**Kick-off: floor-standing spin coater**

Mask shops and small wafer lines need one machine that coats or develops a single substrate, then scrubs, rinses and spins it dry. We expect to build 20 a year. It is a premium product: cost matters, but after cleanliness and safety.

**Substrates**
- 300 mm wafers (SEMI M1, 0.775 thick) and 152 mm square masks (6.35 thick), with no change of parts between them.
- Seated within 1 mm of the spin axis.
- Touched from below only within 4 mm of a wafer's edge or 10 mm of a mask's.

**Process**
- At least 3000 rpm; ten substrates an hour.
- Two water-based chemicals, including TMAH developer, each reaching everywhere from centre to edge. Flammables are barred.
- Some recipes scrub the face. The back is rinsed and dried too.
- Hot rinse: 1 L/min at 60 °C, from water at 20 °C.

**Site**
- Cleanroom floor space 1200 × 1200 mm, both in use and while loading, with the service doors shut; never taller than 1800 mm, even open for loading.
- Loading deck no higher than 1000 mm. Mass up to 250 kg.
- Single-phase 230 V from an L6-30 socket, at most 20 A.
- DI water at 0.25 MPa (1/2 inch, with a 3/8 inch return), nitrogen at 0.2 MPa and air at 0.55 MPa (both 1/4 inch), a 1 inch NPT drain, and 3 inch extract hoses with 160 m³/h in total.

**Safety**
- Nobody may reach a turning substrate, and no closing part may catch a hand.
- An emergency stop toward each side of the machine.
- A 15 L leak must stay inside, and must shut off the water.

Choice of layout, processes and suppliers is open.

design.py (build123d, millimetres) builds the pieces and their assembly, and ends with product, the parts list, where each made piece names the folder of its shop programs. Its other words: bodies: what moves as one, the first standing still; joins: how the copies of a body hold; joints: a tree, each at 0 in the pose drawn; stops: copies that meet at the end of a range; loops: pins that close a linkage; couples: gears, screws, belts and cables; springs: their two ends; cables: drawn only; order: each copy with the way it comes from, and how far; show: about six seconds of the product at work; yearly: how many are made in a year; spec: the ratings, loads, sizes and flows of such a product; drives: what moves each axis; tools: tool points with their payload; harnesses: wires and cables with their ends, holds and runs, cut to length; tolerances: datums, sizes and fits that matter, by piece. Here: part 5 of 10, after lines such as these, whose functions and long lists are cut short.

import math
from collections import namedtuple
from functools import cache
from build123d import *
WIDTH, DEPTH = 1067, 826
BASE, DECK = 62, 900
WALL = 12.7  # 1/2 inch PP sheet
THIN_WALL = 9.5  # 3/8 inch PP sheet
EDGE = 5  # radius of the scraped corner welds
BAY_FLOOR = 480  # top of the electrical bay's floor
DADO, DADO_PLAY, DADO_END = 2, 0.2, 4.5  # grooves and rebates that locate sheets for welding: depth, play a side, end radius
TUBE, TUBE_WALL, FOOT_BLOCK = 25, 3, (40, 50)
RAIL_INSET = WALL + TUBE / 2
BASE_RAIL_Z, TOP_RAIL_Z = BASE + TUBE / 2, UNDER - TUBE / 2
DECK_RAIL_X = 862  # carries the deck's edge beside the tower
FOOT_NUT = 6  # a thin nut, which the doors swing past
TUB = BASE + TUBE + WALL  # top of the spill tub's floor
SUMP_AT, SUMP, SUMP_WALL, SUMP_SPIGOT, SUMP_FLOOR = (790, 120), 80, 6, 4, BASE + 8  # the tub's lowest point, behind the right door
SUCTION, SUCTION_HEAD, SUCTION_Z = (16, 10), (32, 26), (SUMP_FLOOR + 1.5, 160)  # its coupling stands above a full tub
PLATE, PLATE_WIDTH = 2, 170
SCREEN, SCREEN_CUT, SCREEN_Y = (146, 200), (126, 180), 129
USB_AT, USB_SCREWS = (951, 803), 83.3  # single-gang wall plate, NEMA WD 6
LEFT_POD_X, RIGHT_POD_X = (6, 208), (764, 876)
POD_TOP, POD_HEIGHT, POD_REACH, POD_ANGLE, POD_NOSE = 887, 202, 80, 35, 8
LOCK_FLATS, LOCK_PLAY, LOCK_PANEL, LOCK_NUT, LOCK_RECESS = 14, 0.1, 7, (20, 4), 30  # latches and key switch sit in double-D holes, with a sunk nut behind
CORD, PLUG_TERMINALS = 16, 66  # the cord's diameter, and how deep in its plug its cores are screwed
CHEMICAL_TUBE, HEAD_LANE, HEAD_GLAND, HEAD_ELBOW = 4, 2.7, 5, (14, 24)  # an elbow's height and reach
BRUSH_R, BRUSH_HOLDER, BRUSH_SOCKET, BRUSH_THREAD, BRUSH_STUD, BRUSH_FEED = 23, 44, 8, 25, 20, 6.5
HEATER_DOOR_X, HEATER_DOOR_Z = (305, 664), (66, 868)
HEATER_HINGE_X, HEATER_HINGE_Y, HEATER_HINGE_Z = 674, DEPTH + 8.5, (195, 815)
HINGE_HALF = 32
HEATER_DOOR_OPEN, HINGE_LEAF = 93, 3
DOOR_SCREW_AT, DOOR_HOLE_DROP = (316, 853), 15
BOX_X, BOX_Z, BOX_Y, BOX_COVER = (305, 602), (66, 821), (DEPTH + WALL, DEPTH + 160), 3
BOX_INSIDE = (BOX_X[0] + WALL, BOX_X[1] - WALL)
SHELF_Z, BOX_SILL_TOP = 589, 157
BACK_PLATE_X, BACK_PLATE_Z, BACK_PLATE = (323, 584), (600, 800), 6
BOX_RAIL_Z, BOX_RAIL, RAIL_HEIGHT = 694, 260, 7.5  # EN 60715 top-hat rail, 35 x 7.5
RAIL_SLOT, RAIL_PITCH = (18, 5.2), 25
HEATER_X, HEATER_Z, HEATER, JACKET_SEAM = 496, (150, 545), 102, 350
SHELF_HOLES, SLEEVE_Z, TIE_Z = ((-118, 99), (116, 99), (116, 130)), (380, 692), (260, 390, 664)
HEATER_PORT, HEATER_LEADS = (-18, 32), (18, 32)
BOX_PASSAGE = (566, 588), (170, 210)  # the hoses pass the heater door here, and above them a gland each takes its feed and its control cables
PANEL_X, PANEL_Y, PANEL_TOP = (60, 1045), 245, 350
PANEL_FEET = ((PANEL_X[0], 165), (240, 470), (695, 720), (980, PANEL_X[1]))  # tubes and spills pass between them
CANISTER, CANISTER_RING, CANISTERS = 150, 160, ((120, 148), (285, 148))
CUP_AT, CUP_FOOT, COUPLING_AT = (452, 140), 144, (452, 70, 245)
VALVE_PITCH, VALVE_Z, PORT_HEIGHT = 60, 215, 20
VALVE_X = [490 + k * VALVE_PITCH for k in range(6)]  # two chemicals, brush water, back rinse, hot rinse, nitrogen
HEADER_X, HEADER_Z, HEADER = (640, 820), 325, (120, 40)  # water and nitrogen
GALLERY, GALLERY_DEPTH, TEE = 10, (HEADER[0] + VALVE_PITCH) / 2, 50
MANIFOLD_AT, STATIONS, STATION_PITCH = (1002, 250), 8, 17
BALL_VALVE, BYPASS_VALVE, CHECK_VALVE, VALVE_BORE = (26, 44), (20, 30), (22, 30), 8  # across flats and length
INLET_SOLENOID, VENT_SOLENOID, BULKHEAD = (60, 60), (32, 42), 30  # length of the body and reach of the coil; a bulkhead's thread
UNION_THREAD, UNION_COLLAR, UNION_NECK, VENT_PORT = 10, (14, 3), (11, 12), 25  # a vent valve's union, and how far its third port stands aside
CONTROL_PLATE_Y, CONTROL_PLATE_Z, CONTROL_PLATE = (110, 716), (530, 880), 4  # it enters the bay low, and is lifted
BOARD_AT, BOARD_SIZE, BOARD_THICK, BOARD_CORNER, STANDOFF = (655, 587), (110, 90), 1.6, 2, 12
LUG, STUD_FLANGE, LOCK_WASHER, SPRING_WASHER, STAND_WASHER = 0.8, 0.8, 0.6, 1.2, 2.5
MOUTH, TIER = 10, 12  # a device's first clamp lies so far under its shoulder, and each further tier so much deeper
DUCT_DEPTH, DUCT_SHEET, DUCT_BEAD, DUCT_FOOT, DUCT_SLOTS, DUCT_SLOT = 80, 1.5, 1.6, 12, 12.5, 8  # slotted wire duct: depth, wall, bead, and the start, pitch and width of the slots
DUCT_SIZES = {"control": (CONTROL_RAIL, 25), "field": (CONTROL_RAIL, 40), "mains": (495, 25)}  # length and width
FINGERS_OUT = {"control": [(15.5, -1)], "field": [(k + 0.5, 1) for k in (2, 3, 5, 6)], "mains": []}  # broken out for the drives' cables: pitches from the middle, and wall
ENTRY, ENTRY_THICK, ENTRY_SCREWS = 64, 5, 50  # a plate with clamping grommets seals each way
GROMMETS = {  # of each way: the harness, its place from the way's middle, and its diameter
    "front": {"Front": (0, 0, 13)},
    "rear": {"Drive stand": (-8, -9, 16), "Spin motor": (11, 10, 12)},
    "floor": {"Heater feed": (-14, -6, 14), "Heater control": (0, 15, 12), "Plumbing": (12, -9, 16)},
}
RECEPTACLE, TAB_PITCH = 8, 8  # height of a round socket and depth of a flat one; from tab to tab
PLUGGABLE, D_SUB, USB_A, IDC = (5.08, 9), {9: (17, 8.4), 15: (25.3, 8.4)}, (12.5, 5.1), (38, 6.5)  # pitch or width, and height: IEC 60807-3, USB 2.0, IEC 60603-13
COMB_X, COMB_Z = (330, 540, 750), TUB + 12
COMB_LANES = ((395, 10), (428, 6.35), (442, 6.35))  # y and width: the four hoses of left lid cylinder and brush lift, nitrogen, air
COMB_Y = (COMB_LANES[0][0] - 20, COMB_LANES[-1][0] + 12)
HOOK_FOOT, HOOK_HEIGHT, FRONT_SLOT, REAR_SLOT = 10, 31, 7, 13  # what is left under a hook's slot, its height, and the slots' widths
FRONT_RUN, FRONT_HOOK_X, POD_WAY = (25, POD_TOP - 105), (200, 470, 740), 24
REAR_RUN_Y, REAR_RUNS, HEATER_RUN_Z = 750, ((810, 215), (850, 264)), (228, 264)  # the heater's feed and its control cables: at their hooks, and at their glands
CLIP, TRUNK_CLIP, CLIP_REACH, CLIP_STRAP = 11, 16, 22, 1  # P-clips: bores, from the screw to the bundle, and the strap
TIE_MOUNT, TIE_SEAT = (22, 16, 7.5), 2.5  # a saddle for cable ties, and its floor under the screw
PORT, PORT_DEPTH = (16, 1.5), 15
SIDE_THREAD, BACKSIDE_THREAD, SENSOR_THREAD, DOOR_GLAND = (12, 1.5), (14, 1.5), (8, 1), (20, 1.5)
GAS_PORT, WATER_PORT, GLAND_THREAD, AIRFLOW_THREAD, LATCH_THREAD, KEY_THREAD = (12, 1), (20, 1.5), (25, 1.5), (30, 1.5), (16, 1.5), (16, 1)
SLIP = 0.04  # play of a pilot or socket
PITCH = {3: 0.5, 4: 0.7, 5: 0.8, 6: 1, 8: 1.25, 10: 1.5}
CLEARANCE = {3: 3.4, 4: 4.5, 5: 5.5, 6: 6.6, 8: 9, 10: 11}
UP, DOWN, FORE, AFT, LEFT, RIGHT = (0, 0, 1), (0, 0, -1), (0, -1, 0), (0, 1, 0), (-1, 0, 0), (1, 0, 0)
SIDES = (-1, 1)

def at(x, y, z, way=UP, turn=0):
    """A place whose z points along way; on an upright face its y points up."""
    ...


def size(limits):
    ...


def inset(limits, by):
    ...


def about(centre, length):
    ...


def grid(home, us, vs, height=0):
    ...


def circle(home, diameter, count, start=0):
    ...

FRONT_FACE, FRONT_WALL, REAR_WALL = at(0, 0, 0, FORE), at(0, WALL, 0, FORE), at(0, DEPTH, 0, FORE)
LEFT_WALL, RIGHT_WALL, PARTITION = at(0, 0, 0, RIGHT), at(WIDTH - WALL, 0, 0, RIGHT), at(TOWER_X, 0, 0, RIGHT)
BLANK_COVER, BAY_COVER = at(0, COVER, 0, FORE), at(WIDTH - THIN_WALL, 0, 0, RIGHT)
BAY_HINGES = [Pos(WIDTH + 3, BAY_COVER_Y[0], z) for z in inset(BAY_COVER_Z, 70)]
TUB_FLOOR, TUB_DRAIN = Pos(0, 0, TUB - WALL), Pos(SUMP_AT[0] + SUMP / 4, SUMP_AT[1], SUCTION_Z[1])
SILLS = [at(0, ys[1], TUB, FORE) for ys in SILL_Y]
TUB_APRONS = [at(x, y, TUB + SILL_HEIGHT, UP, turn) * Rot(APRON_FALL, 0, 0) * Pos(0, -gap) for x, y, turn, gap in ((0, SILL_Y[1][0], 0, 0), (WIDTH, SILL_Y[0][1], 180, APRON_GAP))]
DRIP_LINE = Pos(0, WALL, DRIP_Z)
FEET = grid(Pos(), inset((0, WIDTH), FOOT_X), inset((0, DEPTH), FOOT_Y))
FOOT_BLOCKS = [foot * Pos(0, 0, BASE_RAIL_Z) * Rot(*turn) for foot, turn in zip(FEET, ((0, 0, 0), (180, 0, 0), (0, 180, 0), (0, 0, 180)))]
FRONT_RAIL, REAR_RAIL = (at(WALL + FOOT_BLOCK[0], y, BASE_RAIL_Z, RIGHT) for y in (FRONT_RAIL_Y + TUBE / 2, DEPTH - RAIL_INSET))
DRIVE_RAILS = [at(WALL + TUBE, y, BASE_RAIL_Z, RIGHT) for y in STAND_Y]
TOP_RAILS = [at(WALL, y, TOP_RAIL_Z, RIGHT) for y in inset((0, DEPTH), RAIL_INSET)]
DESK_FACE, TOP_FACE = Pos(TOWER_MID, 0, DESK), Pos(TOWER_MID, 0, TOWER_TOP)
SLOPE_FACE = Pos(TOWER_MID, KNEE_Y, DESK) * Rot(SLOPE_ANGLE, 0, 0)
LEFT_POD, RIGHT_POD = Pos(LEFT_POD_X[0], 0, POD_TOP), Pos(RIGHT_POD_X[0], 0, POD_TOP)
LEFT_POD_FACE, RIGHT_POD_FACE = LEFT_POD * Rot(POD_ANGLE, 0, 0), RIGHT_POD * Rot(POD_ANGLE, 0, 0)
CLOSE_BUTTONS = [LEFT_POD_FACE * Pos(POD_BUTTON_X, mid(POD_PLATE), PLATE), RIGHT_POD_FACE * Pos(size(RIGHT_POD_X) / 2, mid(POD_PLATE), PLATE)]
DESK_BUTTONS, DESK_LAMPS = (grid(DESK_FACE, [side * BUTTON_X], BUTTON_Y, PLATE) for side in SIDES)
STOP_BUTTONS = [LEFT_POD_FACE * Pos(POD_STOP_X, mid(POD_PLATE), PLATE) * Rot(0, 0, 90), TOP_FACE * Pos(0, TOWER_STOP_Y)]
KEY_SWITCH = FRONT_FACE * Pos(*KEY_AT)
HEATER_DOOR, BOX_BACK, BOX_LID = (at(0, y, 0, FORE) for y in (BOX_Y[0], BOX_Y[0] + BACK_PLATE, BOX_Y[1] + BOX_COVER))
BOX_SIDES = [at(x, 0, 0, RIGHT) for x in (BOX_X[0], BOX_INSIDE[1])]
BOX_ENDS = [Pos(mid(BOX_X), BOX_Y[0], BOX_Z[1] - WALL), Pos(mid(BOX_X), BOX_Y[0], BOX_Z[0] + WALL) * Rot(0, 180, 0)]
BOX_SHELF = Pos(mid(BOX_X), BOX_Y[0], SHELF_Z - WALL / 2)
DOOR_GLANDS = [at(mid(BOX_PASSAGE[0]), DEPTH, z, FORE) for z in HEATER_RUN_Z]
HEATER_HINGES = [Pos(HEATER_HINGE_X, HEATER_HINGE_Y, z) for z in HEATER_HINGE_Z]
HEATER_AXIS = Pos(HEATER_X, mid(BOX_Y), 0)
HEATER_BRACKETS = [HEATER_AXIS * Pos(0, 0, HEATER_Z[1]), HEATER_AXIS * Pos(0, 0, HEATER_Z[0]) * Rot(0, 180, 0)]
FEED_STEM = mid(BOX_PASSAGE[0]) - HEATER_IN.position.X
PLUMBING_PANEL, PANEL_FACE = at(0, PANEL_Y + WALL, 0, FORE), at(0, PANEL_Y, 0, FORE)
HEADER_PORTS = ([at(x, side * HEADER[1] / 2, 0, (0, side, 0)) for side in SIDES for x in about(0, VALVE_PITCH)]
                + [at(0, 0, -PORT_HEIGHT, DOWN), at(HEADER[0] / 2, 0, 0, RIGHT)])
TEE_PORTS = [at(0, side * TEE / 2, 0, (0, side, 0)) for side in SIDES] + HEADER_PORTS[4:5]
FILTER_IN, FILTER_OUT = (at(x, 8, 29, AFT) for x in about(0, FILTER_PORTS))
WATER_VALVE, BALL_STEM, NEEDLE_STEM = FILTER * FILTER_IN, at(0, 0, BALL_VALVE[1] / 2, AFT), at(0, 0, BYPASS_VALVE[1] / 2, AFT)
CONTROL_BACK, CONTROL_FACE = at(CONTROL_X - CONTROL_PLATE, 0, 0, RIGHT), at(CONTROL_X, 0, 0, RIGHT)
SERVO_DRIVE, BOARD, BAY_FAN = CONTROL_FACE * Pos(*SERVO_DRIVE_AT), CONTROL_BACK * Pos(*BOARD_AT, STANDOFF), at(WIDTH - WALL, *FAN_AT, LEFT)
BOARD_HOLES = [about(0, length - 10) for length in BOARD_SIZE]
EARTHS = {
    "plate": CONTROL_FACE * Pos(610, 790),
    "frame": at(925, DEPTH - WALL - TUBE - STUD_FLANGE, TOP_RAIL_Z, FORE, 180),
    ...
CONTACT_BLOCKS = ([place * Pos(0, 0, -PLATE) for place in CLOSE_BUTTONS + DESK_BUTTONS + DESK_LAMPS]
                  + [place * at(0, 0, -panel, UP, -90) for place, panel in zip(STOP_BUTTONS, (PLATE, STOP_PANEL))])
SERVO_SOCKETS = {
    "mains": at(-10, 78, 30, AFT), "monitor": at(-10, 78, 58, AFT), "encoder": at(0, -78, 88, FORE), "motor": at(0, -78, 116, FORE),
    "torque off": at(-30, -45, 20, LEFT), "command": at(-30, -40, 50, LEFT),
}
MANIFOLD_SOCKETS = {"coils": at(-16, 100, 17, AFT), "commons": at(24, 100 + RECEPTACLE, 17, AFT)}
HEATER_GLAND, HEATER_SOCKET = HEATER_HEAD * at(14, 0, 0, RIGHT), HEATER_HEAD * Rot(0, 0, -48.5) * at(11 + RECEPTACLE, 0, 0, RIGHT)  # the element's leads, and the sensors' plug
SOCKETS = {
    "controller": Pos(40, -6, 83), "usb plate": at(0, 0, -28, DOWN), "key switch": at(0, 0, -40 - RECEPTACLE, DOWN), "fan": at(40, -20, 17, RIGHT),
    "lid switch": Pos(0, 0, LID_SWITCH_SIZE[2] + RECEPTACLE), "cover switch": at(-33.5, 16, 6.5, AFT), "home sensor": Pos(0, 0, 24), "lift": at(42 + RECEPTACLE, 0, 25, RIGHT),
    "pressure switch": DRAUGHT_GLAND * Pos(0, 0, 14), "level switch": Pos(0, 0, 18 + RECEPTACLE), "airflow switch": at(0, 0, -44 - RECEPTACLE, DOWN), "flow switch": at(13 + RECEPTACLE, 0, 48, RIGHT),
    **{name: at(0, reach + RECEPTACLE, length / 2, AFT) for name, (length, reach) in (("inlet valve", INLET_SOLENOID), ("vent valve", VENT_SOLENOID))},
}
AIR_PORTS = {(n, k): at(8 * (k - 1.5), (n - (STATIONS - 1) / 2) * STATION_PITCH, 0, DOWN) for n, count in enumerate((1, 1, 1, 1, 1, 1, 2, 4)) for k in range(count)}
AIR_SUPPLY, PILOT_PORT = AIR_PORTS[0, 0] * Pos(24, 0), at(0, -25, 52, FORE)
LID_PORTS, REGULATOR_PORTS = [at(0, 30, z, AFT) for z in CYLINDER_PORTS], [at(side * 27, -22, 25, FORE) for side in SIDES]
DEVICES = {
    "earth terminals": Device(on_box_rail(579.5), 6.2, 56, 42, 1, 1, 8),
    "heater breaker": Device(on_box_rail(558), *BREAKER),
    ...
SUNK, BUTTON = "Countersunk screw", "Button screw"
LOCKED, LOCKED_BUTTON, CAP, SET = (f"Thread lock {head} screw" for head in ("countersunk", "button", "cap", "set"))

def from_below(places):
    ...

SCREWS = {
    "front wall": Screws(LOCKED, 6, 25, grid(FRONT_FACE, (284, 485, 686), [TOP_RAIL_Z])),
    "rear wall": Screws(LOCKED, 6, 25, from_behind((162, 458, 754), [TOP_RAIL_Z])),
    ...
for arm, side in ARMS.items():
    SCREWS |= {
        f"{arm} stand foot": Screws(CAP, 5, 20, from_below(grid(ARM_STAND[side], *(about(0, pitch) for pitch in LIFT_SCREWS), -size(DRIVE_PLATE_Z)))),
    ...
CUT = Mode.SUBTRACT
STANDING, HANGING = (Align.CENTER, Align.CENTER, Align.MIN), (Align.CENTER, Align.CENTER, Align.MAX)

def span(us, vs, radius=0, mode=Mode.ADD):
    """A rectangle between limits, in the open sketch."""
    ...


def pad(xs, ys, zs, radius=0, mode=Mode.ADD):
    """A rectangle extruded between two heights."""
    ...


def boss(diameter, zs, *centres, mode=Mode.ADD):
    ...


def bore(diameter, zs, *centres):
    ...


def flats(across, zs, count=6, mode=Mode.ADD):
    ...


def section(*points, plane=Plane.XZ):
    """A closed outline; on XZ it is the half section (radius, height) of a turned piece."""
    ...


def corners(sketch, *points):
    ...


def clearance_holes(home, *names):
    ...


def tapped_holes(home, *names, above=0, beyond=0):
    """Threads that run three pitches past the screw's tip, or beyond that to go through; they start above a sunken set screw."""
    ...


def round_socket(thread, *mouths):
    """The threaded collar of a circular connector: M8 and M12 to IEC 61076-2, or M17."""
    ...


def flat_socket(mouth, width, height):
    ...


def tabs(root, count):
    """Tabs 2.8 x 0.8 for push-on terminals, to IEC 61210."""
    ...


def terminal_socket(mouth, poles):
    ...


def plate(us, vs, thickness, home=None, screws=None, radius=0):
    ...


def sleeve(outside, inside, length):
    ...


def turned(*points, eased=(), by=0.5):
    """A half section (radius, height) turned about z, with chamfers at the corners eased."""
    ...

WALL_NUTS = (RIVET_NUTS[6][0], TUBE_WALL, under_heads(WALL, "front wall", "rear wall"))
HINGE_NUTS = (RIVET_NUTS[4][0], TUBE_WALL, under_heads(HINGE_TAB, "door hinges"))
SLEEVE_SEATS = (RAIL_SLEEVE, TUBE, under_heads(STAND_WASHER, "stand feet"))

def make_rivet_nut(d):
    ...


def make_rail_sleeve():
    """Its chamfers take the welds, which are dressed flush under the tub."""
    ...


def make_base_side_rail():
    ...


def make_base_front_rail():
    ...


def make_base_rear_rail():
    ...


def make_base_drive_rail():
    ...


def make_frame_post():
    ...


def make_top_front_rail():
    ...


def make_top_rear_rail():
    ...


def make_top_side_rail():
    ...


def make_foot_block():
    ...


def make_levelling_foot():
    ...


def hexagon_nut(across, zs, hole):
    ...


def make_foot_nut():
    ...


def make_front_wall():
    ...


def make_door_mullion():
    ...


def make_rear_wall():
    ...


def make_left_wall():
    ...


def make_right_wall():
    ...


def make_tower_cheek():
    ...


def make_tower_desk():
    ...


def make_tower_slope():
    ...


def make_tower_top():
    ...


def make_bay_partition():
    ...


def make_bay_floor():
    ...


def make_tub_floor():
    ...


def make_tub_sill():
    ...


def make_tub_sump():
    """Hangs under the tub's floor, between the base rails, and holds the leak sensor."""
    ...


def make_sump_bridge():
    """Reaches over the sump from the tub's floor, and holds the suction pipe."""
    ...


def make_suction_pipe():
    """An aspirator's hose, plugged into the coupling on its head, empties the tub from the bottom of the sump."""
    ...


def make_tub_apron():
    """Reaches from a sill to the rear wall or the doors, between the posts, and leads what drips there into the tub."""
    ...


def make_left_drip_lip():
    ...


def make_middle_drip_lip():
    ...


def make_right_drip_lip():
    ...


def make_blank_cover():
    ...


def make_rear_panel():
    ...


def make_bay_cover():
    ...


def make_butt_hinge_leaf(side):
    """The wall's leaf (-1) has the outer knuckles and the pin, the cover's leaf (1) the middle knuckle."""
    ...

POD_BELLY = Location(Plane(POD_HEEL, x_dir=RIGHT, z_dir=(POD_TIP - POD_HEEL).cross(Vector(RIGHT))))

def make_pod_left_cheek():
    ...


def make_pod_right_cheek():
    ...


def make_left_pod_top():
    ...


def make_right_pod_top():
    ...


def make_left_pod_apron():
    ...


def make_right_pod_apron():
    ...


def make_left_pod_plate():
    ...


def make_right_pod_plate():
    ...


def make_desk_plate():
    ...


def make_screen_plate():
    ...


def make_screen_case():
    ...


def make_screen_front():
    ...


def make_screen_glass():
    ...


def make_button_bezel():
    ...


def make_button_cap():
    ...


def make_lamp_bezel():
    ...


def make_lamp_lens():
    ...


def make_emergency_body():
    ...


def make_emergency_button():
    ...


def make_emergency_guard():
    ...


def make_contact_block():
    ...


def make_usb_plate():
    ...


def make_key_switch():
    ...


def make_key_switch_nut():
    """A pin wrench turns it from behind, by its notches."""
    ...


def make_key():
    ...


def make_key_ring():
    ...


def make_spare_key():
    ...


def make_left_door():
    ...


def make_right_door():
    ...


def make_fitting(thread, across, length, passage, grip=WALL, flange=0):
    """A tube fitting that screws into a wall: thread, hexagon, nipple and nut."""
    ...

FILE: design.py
def make_brush():
    """The turning substrate tightens its thread."""
    return turned((2, -4), (25, -4), (25, 0), (5, 0), (5, BRUSH_STUD), (2, BRUSH_STUD))


def make_brush_sponge():
    with BuildPart() as sponge:
        boss(50, (-10, -4))
        boss(7, (-16, -10), *circle(Pos(), 40, 12), *circle(Pos(), 20, 6))
        bore(4, (-10, -4))
    return sponge.part


# ---------------------------------------------------------------- heater door


def make_heater_door():
    with BuildPart() as door:
        pad(HEATER_DOOR_X, HEATER_DOOR_Z, (0, WALL), 3)
        for z in HEATER_HINGE_Z:  # the hinge leaves lie in rebates, whose upper shoulders carry the door's weight
            pad((HEATER_HINGE_X - 46, HEATER_HINGE_X), (z - 1, z + HINGE_HALF), (WALL - HINGE_LEAF, WALL), 3, CUT)
        pad(*BOX_PASSAGE, (0, WALL), 10, CUT)
        bore(DOOR_GLAND[0], (-WALL, 0), *[HEATER_DOOR.inverse() * gland for gland in DOOR_GLANDS])
        bore(CLEARANCE[6], (0, WALL), *grid(Pos(*DOOR_SCREW_AT), [0], (0, -DOOR_HOLE_DROP)))
        tapped_holes(HEATER_DOOR, "hinge leaves", "door ties")
        tapped_holes(HEATER_DOOR, "heater brackets", "back plate", "box rail", beyond=WALL)
    return door.part


def make_heater_hinge_base():
    with BuildPart() as base:
        pad((-8, 8), (DEPTH - HEATER_HINGE_Y, 8), (-HINGE_HALF, 0), 4)
        boss(6, (0, 20))
        tapped_holes(HEATER_HINGES[0], "hinge bases")
    return base.part


def make_heater_hinge_leaf():
    wall = DEPTH - HEATER_HINGE_Y
    with BuildPart() as leaf:
        with BuildSketch():
            RectangleRounded(16, 16, 7)
            span((-42, -1), (wall, wall + HINGE_LEAF))
            Circle(3.03, mode=CUT)
        extrude(amount=HINGE_HALF)
        boss(8, (22, HINGE_HALF))
        clearance_holes(HEATER_HINGES[0], "hinge leaves")
    return leaf.part


def make_heater_box_side():
    with BuildPart() as side:
        pad(BOX_Y, inset(BOX_Z, WALL), (0, WALL))
        tapped_holes(BOX_SIDES[0], "box cover", "box switch", "box side ties")
    return side.part


def make_heater_box_hinge_side():
    with BuildPart() as side:
        pad(BOX_Y, inset(BOX_Z, WALL), (0, WALL))
        bore(PORT[0], (0, WALL), (BOX_Y[1] - 25, BOX_SILL_TOP + 20))
        tapped_holes(BOX_SIDES[1], "box cover", "cable ties", "lead ties", "hinge side ties")
    return side.part


def make_box_plug():
    with BuildPart() as plug:
        boss(16, (-WALL, 0))
        flats(24, (0, 6))
    return plug.part


def make_heater_box_end():
    with BuildPart() as end:
        pad(about(0, size(BOX_X)), (0, size(BOX_Y)), (0, WALL))
        fillet(end.edges().filter_by(Axis.Y).group_by(Axis.Z)[-1], EDGE + 1)
        tapped_holes(BOX_ENDS[0], "box cover")
    return end.part


def make_heater_box_shelf():
    with BuildPart() as shelf:
        pad(about(0, size(BOX_INSIDE)), (0, size(BOX_Y)), (0, WALL))
        bore(25, (0, WALL), *SHELF_HOLES)
        tapped_holes(BOX_SHELF, "box cover")
    return shelf.part


def make_heater_box_sill():
    return plate(BOX_INSIDE, (BOX_Z[0] + WALL, BOX_SILL_TOP), WALL)


def make_heater_box_cover():
    return plate(BOX_X, BOX_Z, BOX_COVER, BOX_LID, "box cover", EDGE + 1)


def make_switchgear_plate():
    with BuildPart() as back:
        pad(BACK_PLATE_X, BACK_PLATE_Z, (0, BACK_PLATE), 3)
        clearance_holes(BOX_BACK, "back plate", "box rail")
    return back.part


def bent_angle(plane, corner, legs, thickness=3):
    """The section of a sheet bent square, with legs along +u and +v from the outer corner."""
    u, v = corner
    with BuildSketch(plane) as angle:
        span((u, u + legs[0]), (v, v + thickness))
        span((u, u + thickness), (v, v + legs[1]))
        fillet(corners(angle, corner), 2 * thickness)
        fillet(corners(angle, (u + thickness, v + thickness)), thickness)
    return angle.sketch


def make_heater_bracket():
    with BuildPart() as bracket:
        extrude(bent_angle(Plane.YZ, (-size(BOX_Y) / 2, 0), (86, 30)), 38, both=True)
        clearance_holes(HEATER_BRACKETS[0], "heater ends", "heater brackets")
    return bracket.part


def make_water_heater():
    length = size(HEATER_Z)
    with BuildPart() as heater:
        boss(HEATER, (0, length))
        elbows = at(*HEATER_PORT, -14, RIGHT), at(*HEATER_PORT, length + 14, LEFT)  # inlet below, outlet above
        boss(18, (-24, length + 24), HEATER_PORT)
        boss(16, (0, 24), *elbows)
        boss(22, (length, length + 20), HEATER_LEADS)  # element, thermocouple and cut-out
        boss(10, (-6, 0), HEATER_GLAND)
        round_socket(12, HEATER_SOCKET)
        bore(HEATER - 4, (14, length - 14))
        bore(10, (-20, length + 20), HEATER_PORT)
        bore(8, (0, 24), *elbows)
        bore(9.5, (10, 24), *elbows)
        tapped_holes(HEATER_AXIS * Pos(0, 0, HEATER_Z[0]), "heater ends")
    return heater.part


def make_feed_elbow():
    """Its long stem is gripped in the heater's inlet, and its socket takes the feed hose."""
    leg = at(0, 0, 0, RIGHT)
    with BuildPart() as elbow:
        boss(9.5, (10 - FEED_STEM, 0))
        boss(16, (-9, 9))
        boss(14, (0, 26), leg)
        boss(18, (14, 26), leg)
        bore(6.4, (10 - FEED_STEM, 4))
        bore(6, (0, 26), leg)
        bore(9.5, (12, 26), leg)
    return elbow.part


def make_jacket(outside, length):
    """Lagging, drawn in at its middle by a tie."""
    with BuildPart() as jacket:
        with BuildSketch(Plane.XZ):
            with BuildLine():
                waist = outside / 2 - 3
                Polyline((waist - 2, length), (HEATER / 2, length), (HEATER / 2, 0), (waist - 2, 0))
                ThreePointArc((waist - 2, 0), (outside / 2, length / 4), (waist, length / 2 - 4))
                Line((waist, length / 2 - 4), (waist, length / 2 + 4))
                ThreePointArc((waist, length / 2 + 4), (outside / 2, length * 3 / 4), (waist - 2, length))
            make_face()
        revolve(axis=Axis.Z)
    return jacket.part


def make_cable_tie(bundle, home):
    """A tie round a bundle of that diameter, on a base that is screwed to the box's side."""
    wall = BOX_INSIDE[1] - home.position.X
    with BuildPart() as tie:
        boss(bundle + 2.5, (-2.5, 2.5))
        pad((0, wall), (-4, 4), (-2.5, 2.5))
        pad((wall - 3, wall), (-8, 8), (-18, 4))
        bore(bundle, (-2.5, 2.5))
        bore(CLEARANCE[3], (0, 3), at(wall, 0, -11, LEFT))
    return tie.part


def make_cover_switch():
    with BuildPart() as switch:
        pad((-55, -12), (-16, 16), (0, 13), 2)
        boss(7, (-12, 0), at(0, 0, 6.5, RIGHT))  # the plunger, pressed to the middle of its overtravel
        tabs(SOCKETS["cover switch"], 4)
        bore(CLEARANCE[3], (0, 13), (-45, 0), (-23, 0))
    return switch.part


# ---------------------------------------------------------------- electrics


def make_din_rail(length):
    half = [(13.5, -RAIL_HEIGHT), (13.5, -1), (17.5, -1), (17.5, 0), (12.5, 0), (12.5, 1 - RAIL_HEIGHT)]
    with BuildPart() as rail:
        extrude(section(*half, *[(-y, z) for y, z in reversed(half)], plane=Plane.YZ), length / 2, both=True)
        with BuildSketch(), GridLocations(RAIL_PITCH, 0, length // RAIL_PITCH, 1):
            SlotOverall(*RAIL_SLOT)
        extrude(amount=-RAIL_HEIGHT, mode=CUT)
    return rail.part


def clamp_mouth(width, height, shoulder, poles, side, pole, tier):
    return at((pole - (poles - 1) / 2) * width / poles, side * height / 2, shoulder - MOUTH - tier * TIER, (0, side, 0))


@cache
def make_rail_device(width, height, depth, poles, tiers, step, handle):
    """A device that clips on a top-hat rail: terminal shoulders with the mouths of their clamps, a nose, and a handle or window on the nose."""
    nose = max(height / 2 - 20, 8)
    with BuildPart() as device:
        with BuildSketch(Plane.YZ):
            span(about(0, height), (-5, depth - step))
            span((-nose, nose), (0, depth))
            span((-17.55, 17.55), (-1.05, 0), mode=CUT)
            Polygon((-17, -1.05), (-18, -5), (18, -5), (17, -1.05), align=None, mode=CUT)
        extrude(amount=width / 2, both=True)
        with Locations((0, 0, depth - step)), GridLocations(width / poles, height / 2 + nose, poles, 2):
            Hole(min(width / poles / 4, 4), 6)
        if tiers:
            mouths = [clamp_mouth(width, height, depth - step, poles, side, pole, tier) for side in SIDES for pole in range(poles) for tier in range(tiers)]
            bore(min(0.7 * width / poles, 6), (-RECEPTACLE, 0), *mouths)
        if handle:
            pad(about(0, width - 8), (-5, 5) if handle > 0 else (-14, 14), sorted((depth, depth + handle)), 1, Mode.ADD if handle > 0 else CUT)
    return device.part


def clipped(name):
    place, *sizes = DEVICES[name]
    return place * make_rail_device(*sizes)


def make_controller():
    with BuildPart() as controller:
        add(make_rail_device(*DEVICES["controller"][1:]))
        with Locations(SOCKETS["controller"]):  # the header for the board's ribbon
            Box(IDC[0] + 2.5, IDC[1] + 2.5, RECEPTACLE + 1, align=HANGING)
        flat_socket(SOCKETS["controller"], *IDC)
    return controller.part


def make_contactor_front():
    with BuildPart() as front:
        pad((-27, 27), (-42, 42), (0, 10), 2)
        pad((-22, 22), (-16, 14), (0, 10), 1, CUT)
        for x in (-7.5, 7.5):  # ribs between the three seats for auxiliary contacts
            pad(about(x, 2), (-16, 14), (0, 4))
        bore(8, (2, 10), *grid(Pos(), (-17.5, 0, 17.5), (-32, 30)))
    return front.part


def make_control_plate():
    with BuildPart() as panel:
        pad(CONTROL_PLATE_Y, CONTROL_PLATE_Z, (0, CONTROL_PLATE), 3)
        clearance_holes(CONTROL_BACK, "control plate")
        bore(4.2, (0, CONTROL_PLATE), *grid(Pos(*BOARD_AT), *BOARD_HOLES))
        bore(5, (-CONTROL_PLATE, 0), CONTROL_BACK.inverse() * EARTHS["plate"])
        tapped_holes(CONTROL_BACK, "control rails", "control duct", "mains duct", "servo drive")
    return panel.part


def make_interface_board():
    with BuildPart() as board:
        pad(*[about(0, length) for length in BOARD_SIZE], (0, BOARD_THICK), BOARD_CORNER)
        bore(3.2, (0, BOARD_THICK), *grid(Pos(), *BOARD_HOLES))
    return board.part


def make_earth_lug():
    with BuildPart() as lug:
        boss(10, (0, LUG))
        pad((-2.5, 2.5), (0, 16), (0, LUG))
        boss(5.6, (9, 18), at(0, 0, 3, AFT))
        bore(4, (9, 18), at(0, 0, 3, AFT))
        bore(5.3, (0, LUG))
    return lug.part


def make_bay_fan():
    with BuildPart() as fan:
        pad((-40, 40), (-40, 40), (0, 25), 4)
        bore(76, (0, 25))
        boss(32, (0, 23))
        with PolarLocations(26, 4, 45):
            Box(28, 4, 3, align=STANDING)
        with Locations((0, 0, 13)), PolarLocations(25, 7):
            Box(22, 20, 1.2, rotation=(40, 0, 0))
        tabs(SOCKETS["fan"], 2)
        clearance_holes(BAY_FAN, "bay fan")
    return fan.part


def make_cable_entry(way):
    """A gasketed plate, with a grommet for each harness that seals round its cables and grips them."""
    with BuildPart() as entry:
        pad(about(0, ENTRY), about(0, ENTRY), (0, ENTRY_THICK), 6)
        bore(CLEARANCE[4], (0, ENTRY_THICK), *grid(Pos(), about(0, ENTRY_SCREWS), about(0, ENTRY_SCREWS)))
        for *centre, diameter in GROMMETS[way].values():
            bore(diameter, (0, ENTRY_THICK), tuple(centre))
    return entry.part


def duct_beads(width):
    return [at(0, side * width / 2, DUCT_DEPTH - DUCT_BEAD, RIGHT) for side in SIDES]


def make_wire_duct(name):
    length, width = DUCT_SIZES[name]
    with BuildPart() as duct:
        pad(about(0, length), about(0, width), (0, DUCT_DEPTH))
        boss(DUCT_BEAD, about(0, length), *duct_beads(width))
        pad(about(0, length), about(0, width - 2 * DUCT_SHEET), (DUCT_SHEET, DUCT_DEPTH), mode=CUT)
        with Locations((0, 0, DUCT_FOOT)), GridLocations(DUCT_SLOTS, 0, int(length / DUCT_SLOTS), 1):
            Box(DUCT_SLOT, width + DUCT_BEAD, DUCT_DEPTH, align=STANDING, mode=CUT)
        for pitches, side in FINGERS_OUT[name]:
            pad(about(pitches * DUCT_SLOTS, DUCT_SLOTS), about(side * width / 2, width / 2), (DUCT_FOOT, DUCT_DEPTH), mode=CUT)
        bore(CLEARANCE[4], (0, DUCT_SHEET), *[(x, 0) for x in about(0, length - 20)])
    return duct.part


def make_duct_cover(name):
    length, width = DUCT_SIZES[name]
    with BuildPart() as cover:  # it snaps over the beads of the duct's fingers
        pad(about(0, length), about(0, width + 2 * DUCT_SHEET), (DUCT_DEPTH - 5, DUCT_DEPTH + DUCT_SHEET))
        pad(about(0, length), about(0, width), (0, DUCT_DEPTH), mode=CUT)
        bore(DUCT_BEAD, about(0, length), *duct_beads(width))
    return cover.part


def make_servo_drive():
    with BuildPart() as drive:
        pad((-30, 30), (-92, 92), (0, 3), 3)
        pad((-30, 30), (-78, 78), (3, 130), 2)
        with Locations((22, 0, 66)), GridLocations(7, 0, 2, 1):
            Box(4, 156, 110, mode=CUT)
        pad((-24, -8), (-60, 60), (130, 140))
        bore(CLEARANCE[4], (0, 3), (0, -86), (0, 86))
        for name, poles in (("mains", 3), ("monitor", 3), ("motor", 4), ("torque off", 3)):
            terminal_socket(SERVO_SOCKETS[name], poles)
        flat_socket(SERVO_SOCKETS["encoder"], *D_SUB[9])
        flat_socket(SERVO_SOCKETS["command"], *D_SUB[15])
    return drive.part


def make_plug_body():
    return turned((22, 22), (28, 22), (28, 44), (25.5, 46), (25.5, 78), (0, 78), (0, PLUG_TERMINALS), (22, PLUG_TERMINALS))


def make_plug_clamp():
    with BuildPart() as clamp:
        with BuildSketch(Plane.XZ) as outline:
            span((0, 30), (0, 22))
            fillet(corners(outline, (30, 0)), 12)
        revolve(axis=Axis.Z)
        bore(CORD, (0, 22))
        with Locations(Rot(0, 0, PLUG_SPLIT)):  # the gap between its jaws, and their two screws
            Box(60, 6, 16, align=STANDING, mode=CUT)
            with GridLocations(38, 0, 2, 1), Locations(at(0, -3, 9, AFT)):
                boss(3.5, (0, 6))
                bore(7, (14, 40))
    return clamp.part


def make_plug_face():
    with BuildPart() as face:
        boss(50, (78, 84))
        fillet(face.edges().sort_by(Axis.Z)[-1], 1)
        with PolarLocations(18, 3, 90):  # sunk screw heads
            bore(6.5, (81, 84))
            boss(5.5, (81, 83))
            with Locations((0, 0, 83)):
                Box(6, 1, 2, mode=CUT)
    return face.part


def make_plug_blade():
    with BuildPart() as blade:  # NEMA L6-30P
        revolve(section((11.7, 84), (13.3, 84), (13.3, 104), (11.7, 104)), Axis.Z, 48)
        bore(3.2, (0, 15), Rot(0, 0, 24) * at(0, 0, 99, RIGHT))
    return blade.part


# ---------------------------------------------------------------- plumbing


def make_plumbing_panel():
    with BuildPart() as panel:
        with BuildSketch():
            span(PANEL_X, (TUB - DADO, PANEL_TOP))
            for left, right in zip(PANEL_FEET, PANEL_FEET[1:]):
                span((left[1], right[0]), (BASE, TUB + 80), 10, CUT)
            span(about(MANIFOLD_AT[0], 40), about(MANIFOLD_AT[1], STATIONS * STATION_PITCH), 6, CUT)
        extrude(amount=WALL)
        bore(32, (0, WALL), *[(x, HEADER_Z) for x in (*HEADER_X, VALVE_X[4])])
        tapped_holes(PLUMBING_PANEL, "valves", "regulators", "manifold", "filter", "coupling bracket", "panel ties", beyond=WALL)
    return panel.part


def make_canister_ring():
    return sleeve(CANISTER_RING, CANISTER + 2, 40)


def make_canister():
    with BuildPart() as canister:
        for wall, mode in ((0, Mode.ADD), (1.5, CUT)):
            with BuildSketch(Plane.XZ) as outline:
                span((0, CANISTER / 2 - wall), (wall, 225 - wall))
                fillet(corners(outline, (CANISTER / 2, 225)), 30 - wall)
            revolve(axis=Axis.Z, mode=mode)
        boss(84, (224, 236))
        boss(14, (236, 258), (-25, 0), (25, 0))
        boss(6.35, (8, 225), (25, 0))  # dip tube
        boss(30, (236, 250), (0, -24))  # filler cap
        boss(16, (236, 266), (0, 26))  # relief valve
        bore(4, (220, 256), (0, 26))
        bore(4.5, (8, 258), (-25, 0), (25, 0))
    return canister.part


def make_bottle_cup():
    with BuildPart() as cup:
        with BuildSketch(Plane.XZ) as outline:
            Polygon((0, 0), (CUP_FOOT / 2, 0), (CUP_FOOT / 2, 12), (74.5, 40), (69, 40), (66, 6), (0, 6), align=None)
            fillet(corners(outline, (74.5, 40), (69, 40), (66, 6)), 2)
        revolve(axis=Axis.Z)
        bore(24, (0, 6))  # plug-welded to the tub here
    return cup.part


def make_coupling_bracket():
    x, y, z = COUPLING_AT
    with BuildPart() as bracket:
        extrude(bent_angle(Plane((0, PANEL_Y - y, 0), x_dir=RIGHT, z_dir=DOWN), (0, 0), (32, PANEL_Y - y + 16)), 100, both=True)
        with BuildSketch(Plane.YZ) as outline:
            Polygon((-16, -16), (16, -16), (16, 55), (PANEL_Y - y, 55), (PANEL_Y - y, 100), (-16, 100), align=None)
            fillet(corners(outline, (-16, -16), (16, -16), (16, 55), (-16, 100)), 12)
            Circle(GAS_PORT[0] / 2, mode=CUT)
        extrude(amount=32, mode=Mode.INTERSECT)
        clearance_holes(Pos(x, y, z), "coupling bracket")
    return bracket.part


def make_quick_coupling():
    with BuildPart() as coupling:
        boss(12, (-14, 50))
        flats(14, (0, 16))
        flats(19, (20, 25))
        boss(24, (38, 46))
        bore(6.35, (-14, 50))
    return coupling.part


def make_process_valve():
    with BuildPart() as valve:
        pad((-29, 29), (-18, 18), (0, 4), 3)
        pad((-18, 18), (-18, 18), (4, 36), 3)
        boss(35, (36, 68))
        boss(12, (68, 80))  # flow needle
        boss(18, (-36, 36), at(0, 0, PORT_HEIGHT, FORE))
        bore(6.35, (-36, 36), at(0, 0, PORT_HEIGHT, FORE))
        boss(9, (-9, 0), PILOT_PORT)
        bore(4, (-7, 0), PILOT_PORT)
        bore(CLEARANCE[4], (0, 4), (-24, 0), (24, 0))
    return valve.part


def make_tube_reducer():
    with BuildPart() as reducer:
        boss(6.35, (-14, 0))
        flats(11, (0, 13))
        bore(2.5, (-14, 3))
        bore(CHEMICAL_TUBE, (3, 13))
    return reducer.part


def make_regulator():
    with BuildPart() as regulator:
        pad((-32, 32), (6, 22), (0, 4), 3)
        pad((-20, 20), (-20, 20), (4, 46), 4)
        boss(30, (20, 58), at(0, 0, 25, AFT))  # knob
        boss(34, (20, 85), at(0, 0, 25, FORE))  # filter bowl
        boss(13, (-33, 33), at(0, 0, 25, RIGHT))
        boss(11, (-22, 0), *REGULATOR_PORTS)  # push-in elbows
        bore(6.35, (-12, 0), *REGULATOR_PORTS)
        boss(40, (46, 66))  # gauge
        bore(35, (64, 66))
        bore(CLEARANCE[4], (0, 4), (-26, 14), (26, 14))
    return regulator.part


def make_solenoid_manifold():
    with BuildPart() as manifold:
        pad((-25, 25), (-84, 84), (0, 4), 3)
        pad((-25, 25), (-71, 71), (4, 22))
        with Locations((0, 0, 22)), GridLocations(0, STATION_PITCH, 1, STATIONS):
            Box(76, 15, 30, align=STANDING)
        pad((-38, 38), (71, 100), (4, 30), 2)  # connection box
        flat_socket(MANIFOLD_SOCKETS["coils"], *D_SUB[15])
        round_socket(12, MANIFOLD_SOCKETS["commons"])
        bore(4, (-12, 0), *AIR_PORTS.values())
        bore(6.35, (-12, 0), AIR_SUPPLY)
        bore(9, (4, 30), (0, 78))
        bore(CLEARANCE[4], (0, 4), (0, -78), (0, 78))
    return manifold.part


def make_water_filter():
    with BuildPart() as capsule:
        pad((-22, 22), (-10, 22), (0, 4), 3)
        pad((-29, 29), (-14, 8), (4, 54), 4)
        boss(46, (14, 130), at(0, 0, 29, FORE))
        bore(16, (-14, 0), FILTER_IN, FILTER_OUT)
        bore(CLEARANCE[4], (0, 4), (-15, 16), (15, 16))
    return capsule.part


def ported_block(width, height, ports):
    Box(width, height, 2 * PORT_HEIGHT)
    bore(PORT[0], (-PORT_DEPTH, 0), *ports)
    bore(PORT[0] - PORT[1], (-PORT_HEIGHT, 0), *ports)


def make_header_block():
    with BuildPart() as block:
        ported_block(*HEADER, HEADER_PORTS)
        bore(GALLERY, (-GALLERY_DEPTH, 0), HEADER_PORTS[-1])
    return block.part


def make_rinse_tee():
    with BuildPart() as block:
        ported_block(HEADER[1], TEE, TEE_PORTS)
        bore(PORT[0] - PORT[1], (-TEE, 0), TEE_PORTS[0])
    return block.part


def make_check_valve():
    across, length = CHECK_VALVE
    with BuildPart() as valve:
        boss(PORT[0], (-WALL, length))
        flats(across, (0, length - WALL))
        bore(6, (-WALL, length))
    return valve.part


def solenoid_valve(length, reach, tube):
    """A body with its coil to the side and its outlet on top."""
    boss(30, (0, length))
    boss(tube + 11, (length, length + 18))
    boss(28, (0, reach), at(0, 0, length / 2, AFT))
    bore(tube, (-WALL, length + 18))


def make_canister_vent_valve():
    """Live, it lets nitrogen into its canister; dead, it shuts that off and vents the canister through its third port into the exhaust duct."""
    length, face = VENT_SOLENOID[0], -UNION_NECK[1]
    with BuildPart() as valve:
        boss(UNION_COLLAR[0], (face, face + UNION_COLLAR[1]))
        boss(UNION_NECK[0], (face, 0))
        boss(12, (0, VENT_PORT), at(0, 0, length / 2, RIGHT))
        boss(14, (length / 4, length + 10), (VENT_PORT, 0))
        solenoid_valve(*VENT_SOLENOID, 6.35)
        round_socket(8, SOCKETS["vent valve"])
        bore(4, (0, VENT_PORT), at(0, 0, length / 2, RIGHT))
        bore(6.35, (length / 2 - 3, length + 10), (VENT_PORT, 0))
    return valve.part


def make_union_nut():
    """Draws a vent valve's collar onto the check valve, so that the valve goes on and off without turning."""
    collar = UNION_COLLAR[1]
    with BuildPart() as nut:
        add(hexagon_nut(CHECK_VALVE[0], (-UNION_THREAD, collar + 4), UNION_NECK[0] + 0.4))
        bore(PORT[0], (-UNION_THREAD, collar))
    return nut.part


def make_water_inlet_valve():
    """Shuts the supply at the wall on a leak, an emergency stop or a power cut."""
    with BuildPart() as valve:
        flats(27, (-WALL, 0))
        solenoid_valve(*INLET_SOLENOID, 12.7)
        round_socket(12, SOCKETS["inlet valve"])
        bore(WATER_PORT[0], (-WALL, 0))
    return valve.part


def make_water_return_valve():
    """Dead, it lets hot water circle; live, it shuts the return, so that the heater feeds only the rinse."""
    with BuildPart() as valve:
        flats(24, (-WALL, 0))
        solenoid_valve(*INLET_SOLENOID, 9.5)
        round_socket(12, SOCKETS["inlet valve"])
        bore(PORT[0], (-WALL, 0))
    return valve.part


def make_flow_switch():
    with BuildPart() as switch:
        boss(PORT[0], (-WALL, 76))
        flats(24, (0, 14))
        boss(26, (14, 62))
        round_socket(8, SOCKETS["flow switch"])
        bore(8, (-WALL, 76))
    return switch.part


def valve_body(across, length):
    """An in-line valve that screws into a port; its stem points to the front."""
    boss(PORT[0], (-WALL, length + 14))
    flats(across, (0, length))
    boss(10, (0, 20), at(0, 0, length / 2, AFT))
    bore(VALVE_BORE, (-WALL, length + 14))


def valve_ball(play, mode):
    with Locations(BALL_STEM):
        Sphere(8 + play, mode=mode)
    boss(5 + 2 * play, (0, 21), BALL_STEM, mode=mode)


def make_ball_valve():
    with BuildPart() as valve:
        valve_body(*BALL_VALVE)
        valve_ball(SLIP, CUT)
    return valve.part


def make_ball_valve_handle():
    """Open, the handle lies along the flow."""
    with BuildPart() as handle:
        valve_ball(0, Mode.ADD)
        bore(VALVE_BORE, (0, BALL_VALVE[1]))
        with BuildSketch(Plane(BALL_STEM).offset(20.2)):
            RectangleRounded(14, 42, 6.5)
        extrude(amount=9)
    return handle.part


def make_needle_valve():
    with BuildPart() as valve:
        valve_body(*BYPASS_VALVE)
        boss(14, (20, 29), NEEDLE_STEM)
    return valve.part


def make_backside_tee():
    with BuildPart() as tee:
        boss(16, (-28, 28), at(0, 0, 0, RIGHT))
        boss(14, (0, 27))
        bore(8, (15, 27))
        bore(4, (0, 15))
        bore(5, (-28, 28), at(0, 0, 0, RIGHT))
    return tee.part


def make_leak_sensor():
    return turned((0, 1), (13, 1), (13, 0), (17, 0), (17, 10), (14, 13), (0, 13))


# ---------------------------------------------------------------- supports of tubes and cables


def make_tube_comb():
    rise = COMB_Z - TUB
    with BuildPart() as comb:
        with BuildSketch():
            span(COMB_Y, (-DADO, rise + 8))
            for y, tube in COMB_LANES:
                with Locations((y, 2 * rise)):
                    SlotCenterToCenter(2 * rise, tube, 90, mode=CUT)
        extrude(amount=THIN_WALL)
    return comb.part

def cable_hook(reach, width):
    """Stands out from a wall; a bundle is pressed into its slot."""
    with BuildPart() as hook:
        with BuildSketch() as outline:
            span((-DADO, reach + width / 2 + 6), (0, HOOK_HEIGHT))
            fillet(outline.vertices().group_by(Axis.X)[-1], 4)
            with Locations((reach, HOOK_HEIGHT)):
                SlotOverall(2 * (HOOK_HEIGHT - HOOK_FOOT), width, 90, mode=CUT)
        extrude(amount=THIN_WALL)
    return hook.part


def make_front_cable_hook():
    return cable_hook(FRONT_RUN[0] - WALL, FRONT_SLOT)


def make_rear_cable_hook():
    return cable_hook(DEPTH - WALL - REAR_RUN_Y, REAR_SLOT)


def clip_ring(bundle):
    return at(0, CLIP_REACH, CLIP_STRAP + bundle / 2, RIGHT)


def make_cable_clip(bundle):
    with BuildPart() as clip:
        boss(bundle + 1.8 * CLIP_STRAP, (-5, 5), clip_ring(bundle))
        pad((-5, 5), (-6, CLIP_REACH), (0, CLIP_STRAP))
        bore(bundle, (-5, 5), clip_ring(bundle))
        bore(CLEARANCE[4], (0, CLIP_STRAP))
    return clip.part


def make_tie_mount():
    """A saddle: the tie passes through it, over the screw's head."""
    length, width, height = TIE_MOUNT
    with BuildPart() as mount:
        pad(about(0, length), about(0, width), (0, height), 2)
        pad((-3, 3), about(0, width), (height - 2.7, height - 1.2), mode=CUT)
        bore(8.5, (TIE_SEAT, height))
        bore(CLEARANCE[4], (0, TIE_SEAT))
    return mount.part


# ---------------------------------------------------------------- screws


@cache
def make_screw(head, d, length):
    tip = [(0, -length), (d / 2 - 0.6 * PITCH[d], -length), (d / 2, 0.6 * PITCH[d] - length)]
    with BuildPart() as screw:
        if head in (BUTTON, LOCKED_BUTTON):
            radius, top = {3: 5.7, 4: 7.6, 5: 9.5, 6: 10.5}[d] / 2, 0.55 * d
            with BuildSketch(Plane.XZ):
                with BuildLine():
                    Polyline((0.42 * d, top), (0, top), *tip, (d / 2, 0), (radius, 0), (radius, 0.08 * d))
                    RadiusArc((radius, 0.08 * d), (0.42 * d, top), -1.2 * d)
                make_face()
            revolve(axis=Axis.Z)
        elif head == CAP:
            radius, top = {3: 5.5, 4: 7, 5: 8.5, 6: 10, 8: 13, 10: 16}[d] / 2, d
            revolve(section(*tip, (d / 2, 0), (radius, 0), (radius, 0.9 * d), (radius - 0.1 * d, d), (0, d)), Axis.Z)
        else:
            top = 0
            revolve(section(*tip, *([(d / 2, 0)] if head == SET else [(d / 2, -0.62 * d), (1.12 * d, 0)]), (0, 0)), Axis.Z)
        flats({CAP: 0.8, SET: 0.5}.get(head, 0.63) * d, (top - 0.45 * d, top), mode=CUT)
    return screw.part


def make_stud(length, flange=0):
    with BuildPart() as stud:  # M5
        boss(5, (0, length))
        chamfer(stud.edges().sort_by(Axis.Z)[-1], 0.6)
        if flange:
            boss(6.5, (-flange, 0))
    return stud.part


def make_nut_m5(insert=False):
    with BuildPart() as nut:
        revolve(section((2.5, 0), (4, 0), (4.7, 0.5), (4.7, 4.2), (4, 4.7), (2.5, 4.7)), Axis.Z)
        flats(8, (0, 4.7), mode=Mode.INTERSECT)
        if insert:
            revolve(section((2.5, 4.7), (3.75, 4.7), (3.2, 6.2), (2.5, 6.2)), Axis.Z)
    return nut.part


def screws(*kind):
    """Every screw of one head, diameter and length, in its place."""
    return [place * make_screw(*kind) for group in SCREWS.values() if group[:3] == kind for place in group.places]


def placed(piece, places):
    return [place * piece for place in places]


# ---------------------------------------------------------------- assembly

KEY_RING = KEY_SWITCH * Pos(0, -13.9, 20)
BEHIND_LOCK = Pos(0, 0, -LOCK_PANEL - LOCK_NUT[1])
PLUG, PLUG_SPLIT = Location(Plane((829, 538, 952), z_dir=(0.2, 1, 0))), -55
JACKETS = ((HEATER_Z[0], JACKET_SEAM), (JACKET_SEAM, HEATER_Z[1]))
JACKET = 144

if __name__ == "__main__":
    assembly = Compound(children=[
        *placed(make_base_side_rail(), [at(x, WALL + FOOT_BLOCK[1], BASE_RAIL_Z, AFT) for x in inset((0, WIDTH), RAIL_INSET)]),  # Base side rail
        FRONT_RAIL * make_base_front_rail(),  # Base front rail-1
        REAR_RAIL * make_base_rear_rail(),  # Base rear rail-1
        *placed(make_base_drive_rail(), DRIVE_RAILS),  # Base drive rail
        *placed(make_rail_sleeve(), from_below(SLEEVE_SEATS[2])),  # Rail sleeve
        *placed(make_frame_post(), grid(Pos(), inset((0, WIDTH), RAIL_INSET), inset((0, DEPTH), RAIL_INSET), BASE + TUBE)),  # Frame post
        TOP_RAILS[0] * make_top_front_rail(),  # Top front rail-1
        TOP_RAILS[1] * make_top_rear_rail(),  # Top rear rail-1
        *placed(make_top_side_rail(), [at(x, WALL + TUBE, TOP_RAIL_Z, AFT) for x in (*inset((0, WIDTH), RAIL_INSET), DECK_RAIL_X)]),  # Top side rail
        *placed(make_foot_block(), FOOT_BLOCKS),  # Foot block
        *placed(make_levelling_foot(), FEET),  # Levelling foot
        *placed(make_foot_nut(), [foot * Pos(0, 0, BASE - FOOT_NUT) for foot in FEET]),  # Foot lock nut
        *placed(make_rivet_nut(6), WALL_NUTS[2]),  # Rivet nut M6
        *placed(make_rivet_nut(4), HINGE_NUTS[2]),  # Rivet nut M4

        FRONT_WALL * make_front_wall(),  # Front wall-1
        FRONT_WALL * make_door_mullion(),  # Door mullion-1
        REAR_WALL * make_rear_wall(),  # Rear wall-1
        LEFT_WALL * make_left_wall(),  # Left wall-1
        RIGHT_WALL * make_right_wall(),  # Right wall-1
        PARTITION * make_tower_cheek(),  # Tower cheek-1
        DESK_FACE * make_tower_desk(),  # Tower desk-1
        SLOPE_FACE * make_tower_slope(),  # Tower slope-1
        TOP_FACE * make_tower_top(),  # Tower top-1
        PARTITION * make_bay_partition(),  # Bay partition-1
        Pos(0, 0, BAY_FLOOR - WALL) * make_bay_floor(),  # Bay floor-1
        TUB_FLOOR * make_tub_floor(),  # Tub floor-1
        *placed(make_tub_sill(), SILLS),  # Tub sill
        *placed(make_tub_apron(), TUB_APRONS),  # Tub apron
        TUB_FLOOR * Pos(*SUMP_AT) * make_tub_sump(),  # Tub sump-1
        TUB_DRAIN * Pos(0, 0, TUB - SUCTION_Z[1]) * make_sump_bridge(),  # Sump bridge-1
        TUB_DRAIN * make_suction_pipe(),  # Suction pipe-1
        TUB_DRAIN * make_fitting(WATER_PORT[0], 24, 28, SUCTION[1]),  # Tub drain fitting-1
        BLANK_COVER * make_blank_cover(),  # Blank cover-1
        REAR_WALL * make_rear_panel(),  # Rear panel-1
        BAY_COVER * make_bay_cover(),  # Bay cover-1
        *placed(make_butt_hinge_leaf(-1), BAY_HINGES),  # Bay hinge base
        *placed(make_butt_hinge_leaf(1), BAY_HINGES),  # Bay hinge leaf

        *placed(make_pod_left_cheek(), [LEFT_POD, RIGHT_POD]),  # Pod left cheek
        *placed(make_pod_right_cheek(), [Pos(xs[1], 0, POD_TOP) for xs in (LEFT_POD_X, RIGHT_POD_X)]),  # Pod right cheek
        LEFT_POD_FACE * make_left_pod_top(),  # Left pod top-1
        RIGHT_POD_FACE * make_right_pod_top(),  # Right pod top-1
        LEFT_POD * POD_BELLY * make_left_pod_apron(),  # Left pod apron-1
        RIGHT_POD * POD_BELLY * make_right_pod_apron(),  # Right pod apron-1
        LEFT_POD_FACE * make_left_pod_plate(),  # Left pod plate-1
        RIGHT_POD_FACE * make_right_pod_plate(),  # Right pod plate-1
        DESK_FACE * make_desk_plate(),  # Desk plate-1
        SLOPE_FACE * make_screen_plate(),  # Screen plate-1
        SLOPE_FACE * Pos(0, SCREEN_Y, PLATE) * make_screen_case(),  # Touchscreen case-1
        SLOPE_FACE * Pos(0, SCREEN_Y, PLATE + 6.5) * make_screen_front(),  # Touchscreen front-1
        SLOPE_FACE * Pos(0, SCREEN_Y, PLATE + 6.5) * make_screen_glass(),  # Touchscreen glass-1
        *placed(make_button_bezel(), CLOSE_BUTTONS + DESK_BUTTONS),  # Button bezel
        *placed(make_button_cap(), CLOSE_BUTTONS),  # Close button
        DESK_BUTTONS[0] * make_button_cap(),  # Start button-1
        DESK_BUTTONS[1] * make_button_cap(),  # Stop button-1
        *placed(make_lamp_bezel(), DESK_LAMPS),  # Lamp bezel
        DESK_LAMPS[0] * make_lamp_lens(),  # Alarm lamp lens-1
        DESK_LAMPS[1] * make_lamp_lens(),  # Power lamp lens-1
        *placed(make_emergency_guard(), STOP_BUTTONS),  # Emergency stop guard
        *placed(make_emergency_body(), STOP_BUTTONS),  # Emergency stop body
        *placed(make_emergency_button(), STOP_BUTTONS),  # Emergency stop button
        *placed(make_contact_block(), CONTACT_BLOCKS),  # Contact block
        FRONT_FACE * Pos(*USB_AT) * make_usb_plate(),  # USB plate-1
        KEY_SWITCH * make_key_switch(),  # Key switch-1
        KEY_SWITCH * BEHIND_LOCK * make_key_switch_nut(),  # Key switch nut-1
        KEY_SWITCH * make_key(),  # Key-1
        KEY_RING * make_key_ring(),  # Key ring-1
        KEY_RING * Pos(0, -10.9) * Rot(0, 90, 0) * make_spare_key(),  # Spare key-1

        FRONT_WALL * make_left_door(),  # Left door-1
        FRONT_WALL * make_right_door(),  # Right door-1
        DRIP_LINE * make_left_drip_lip(),  # Left drip lip-1
        DRIP_LINE * make_middle_drip_lip(),  # Middle drip lip-1
        DRIP_LINE * make_right_drip_lip(),  # Right drip lip-1
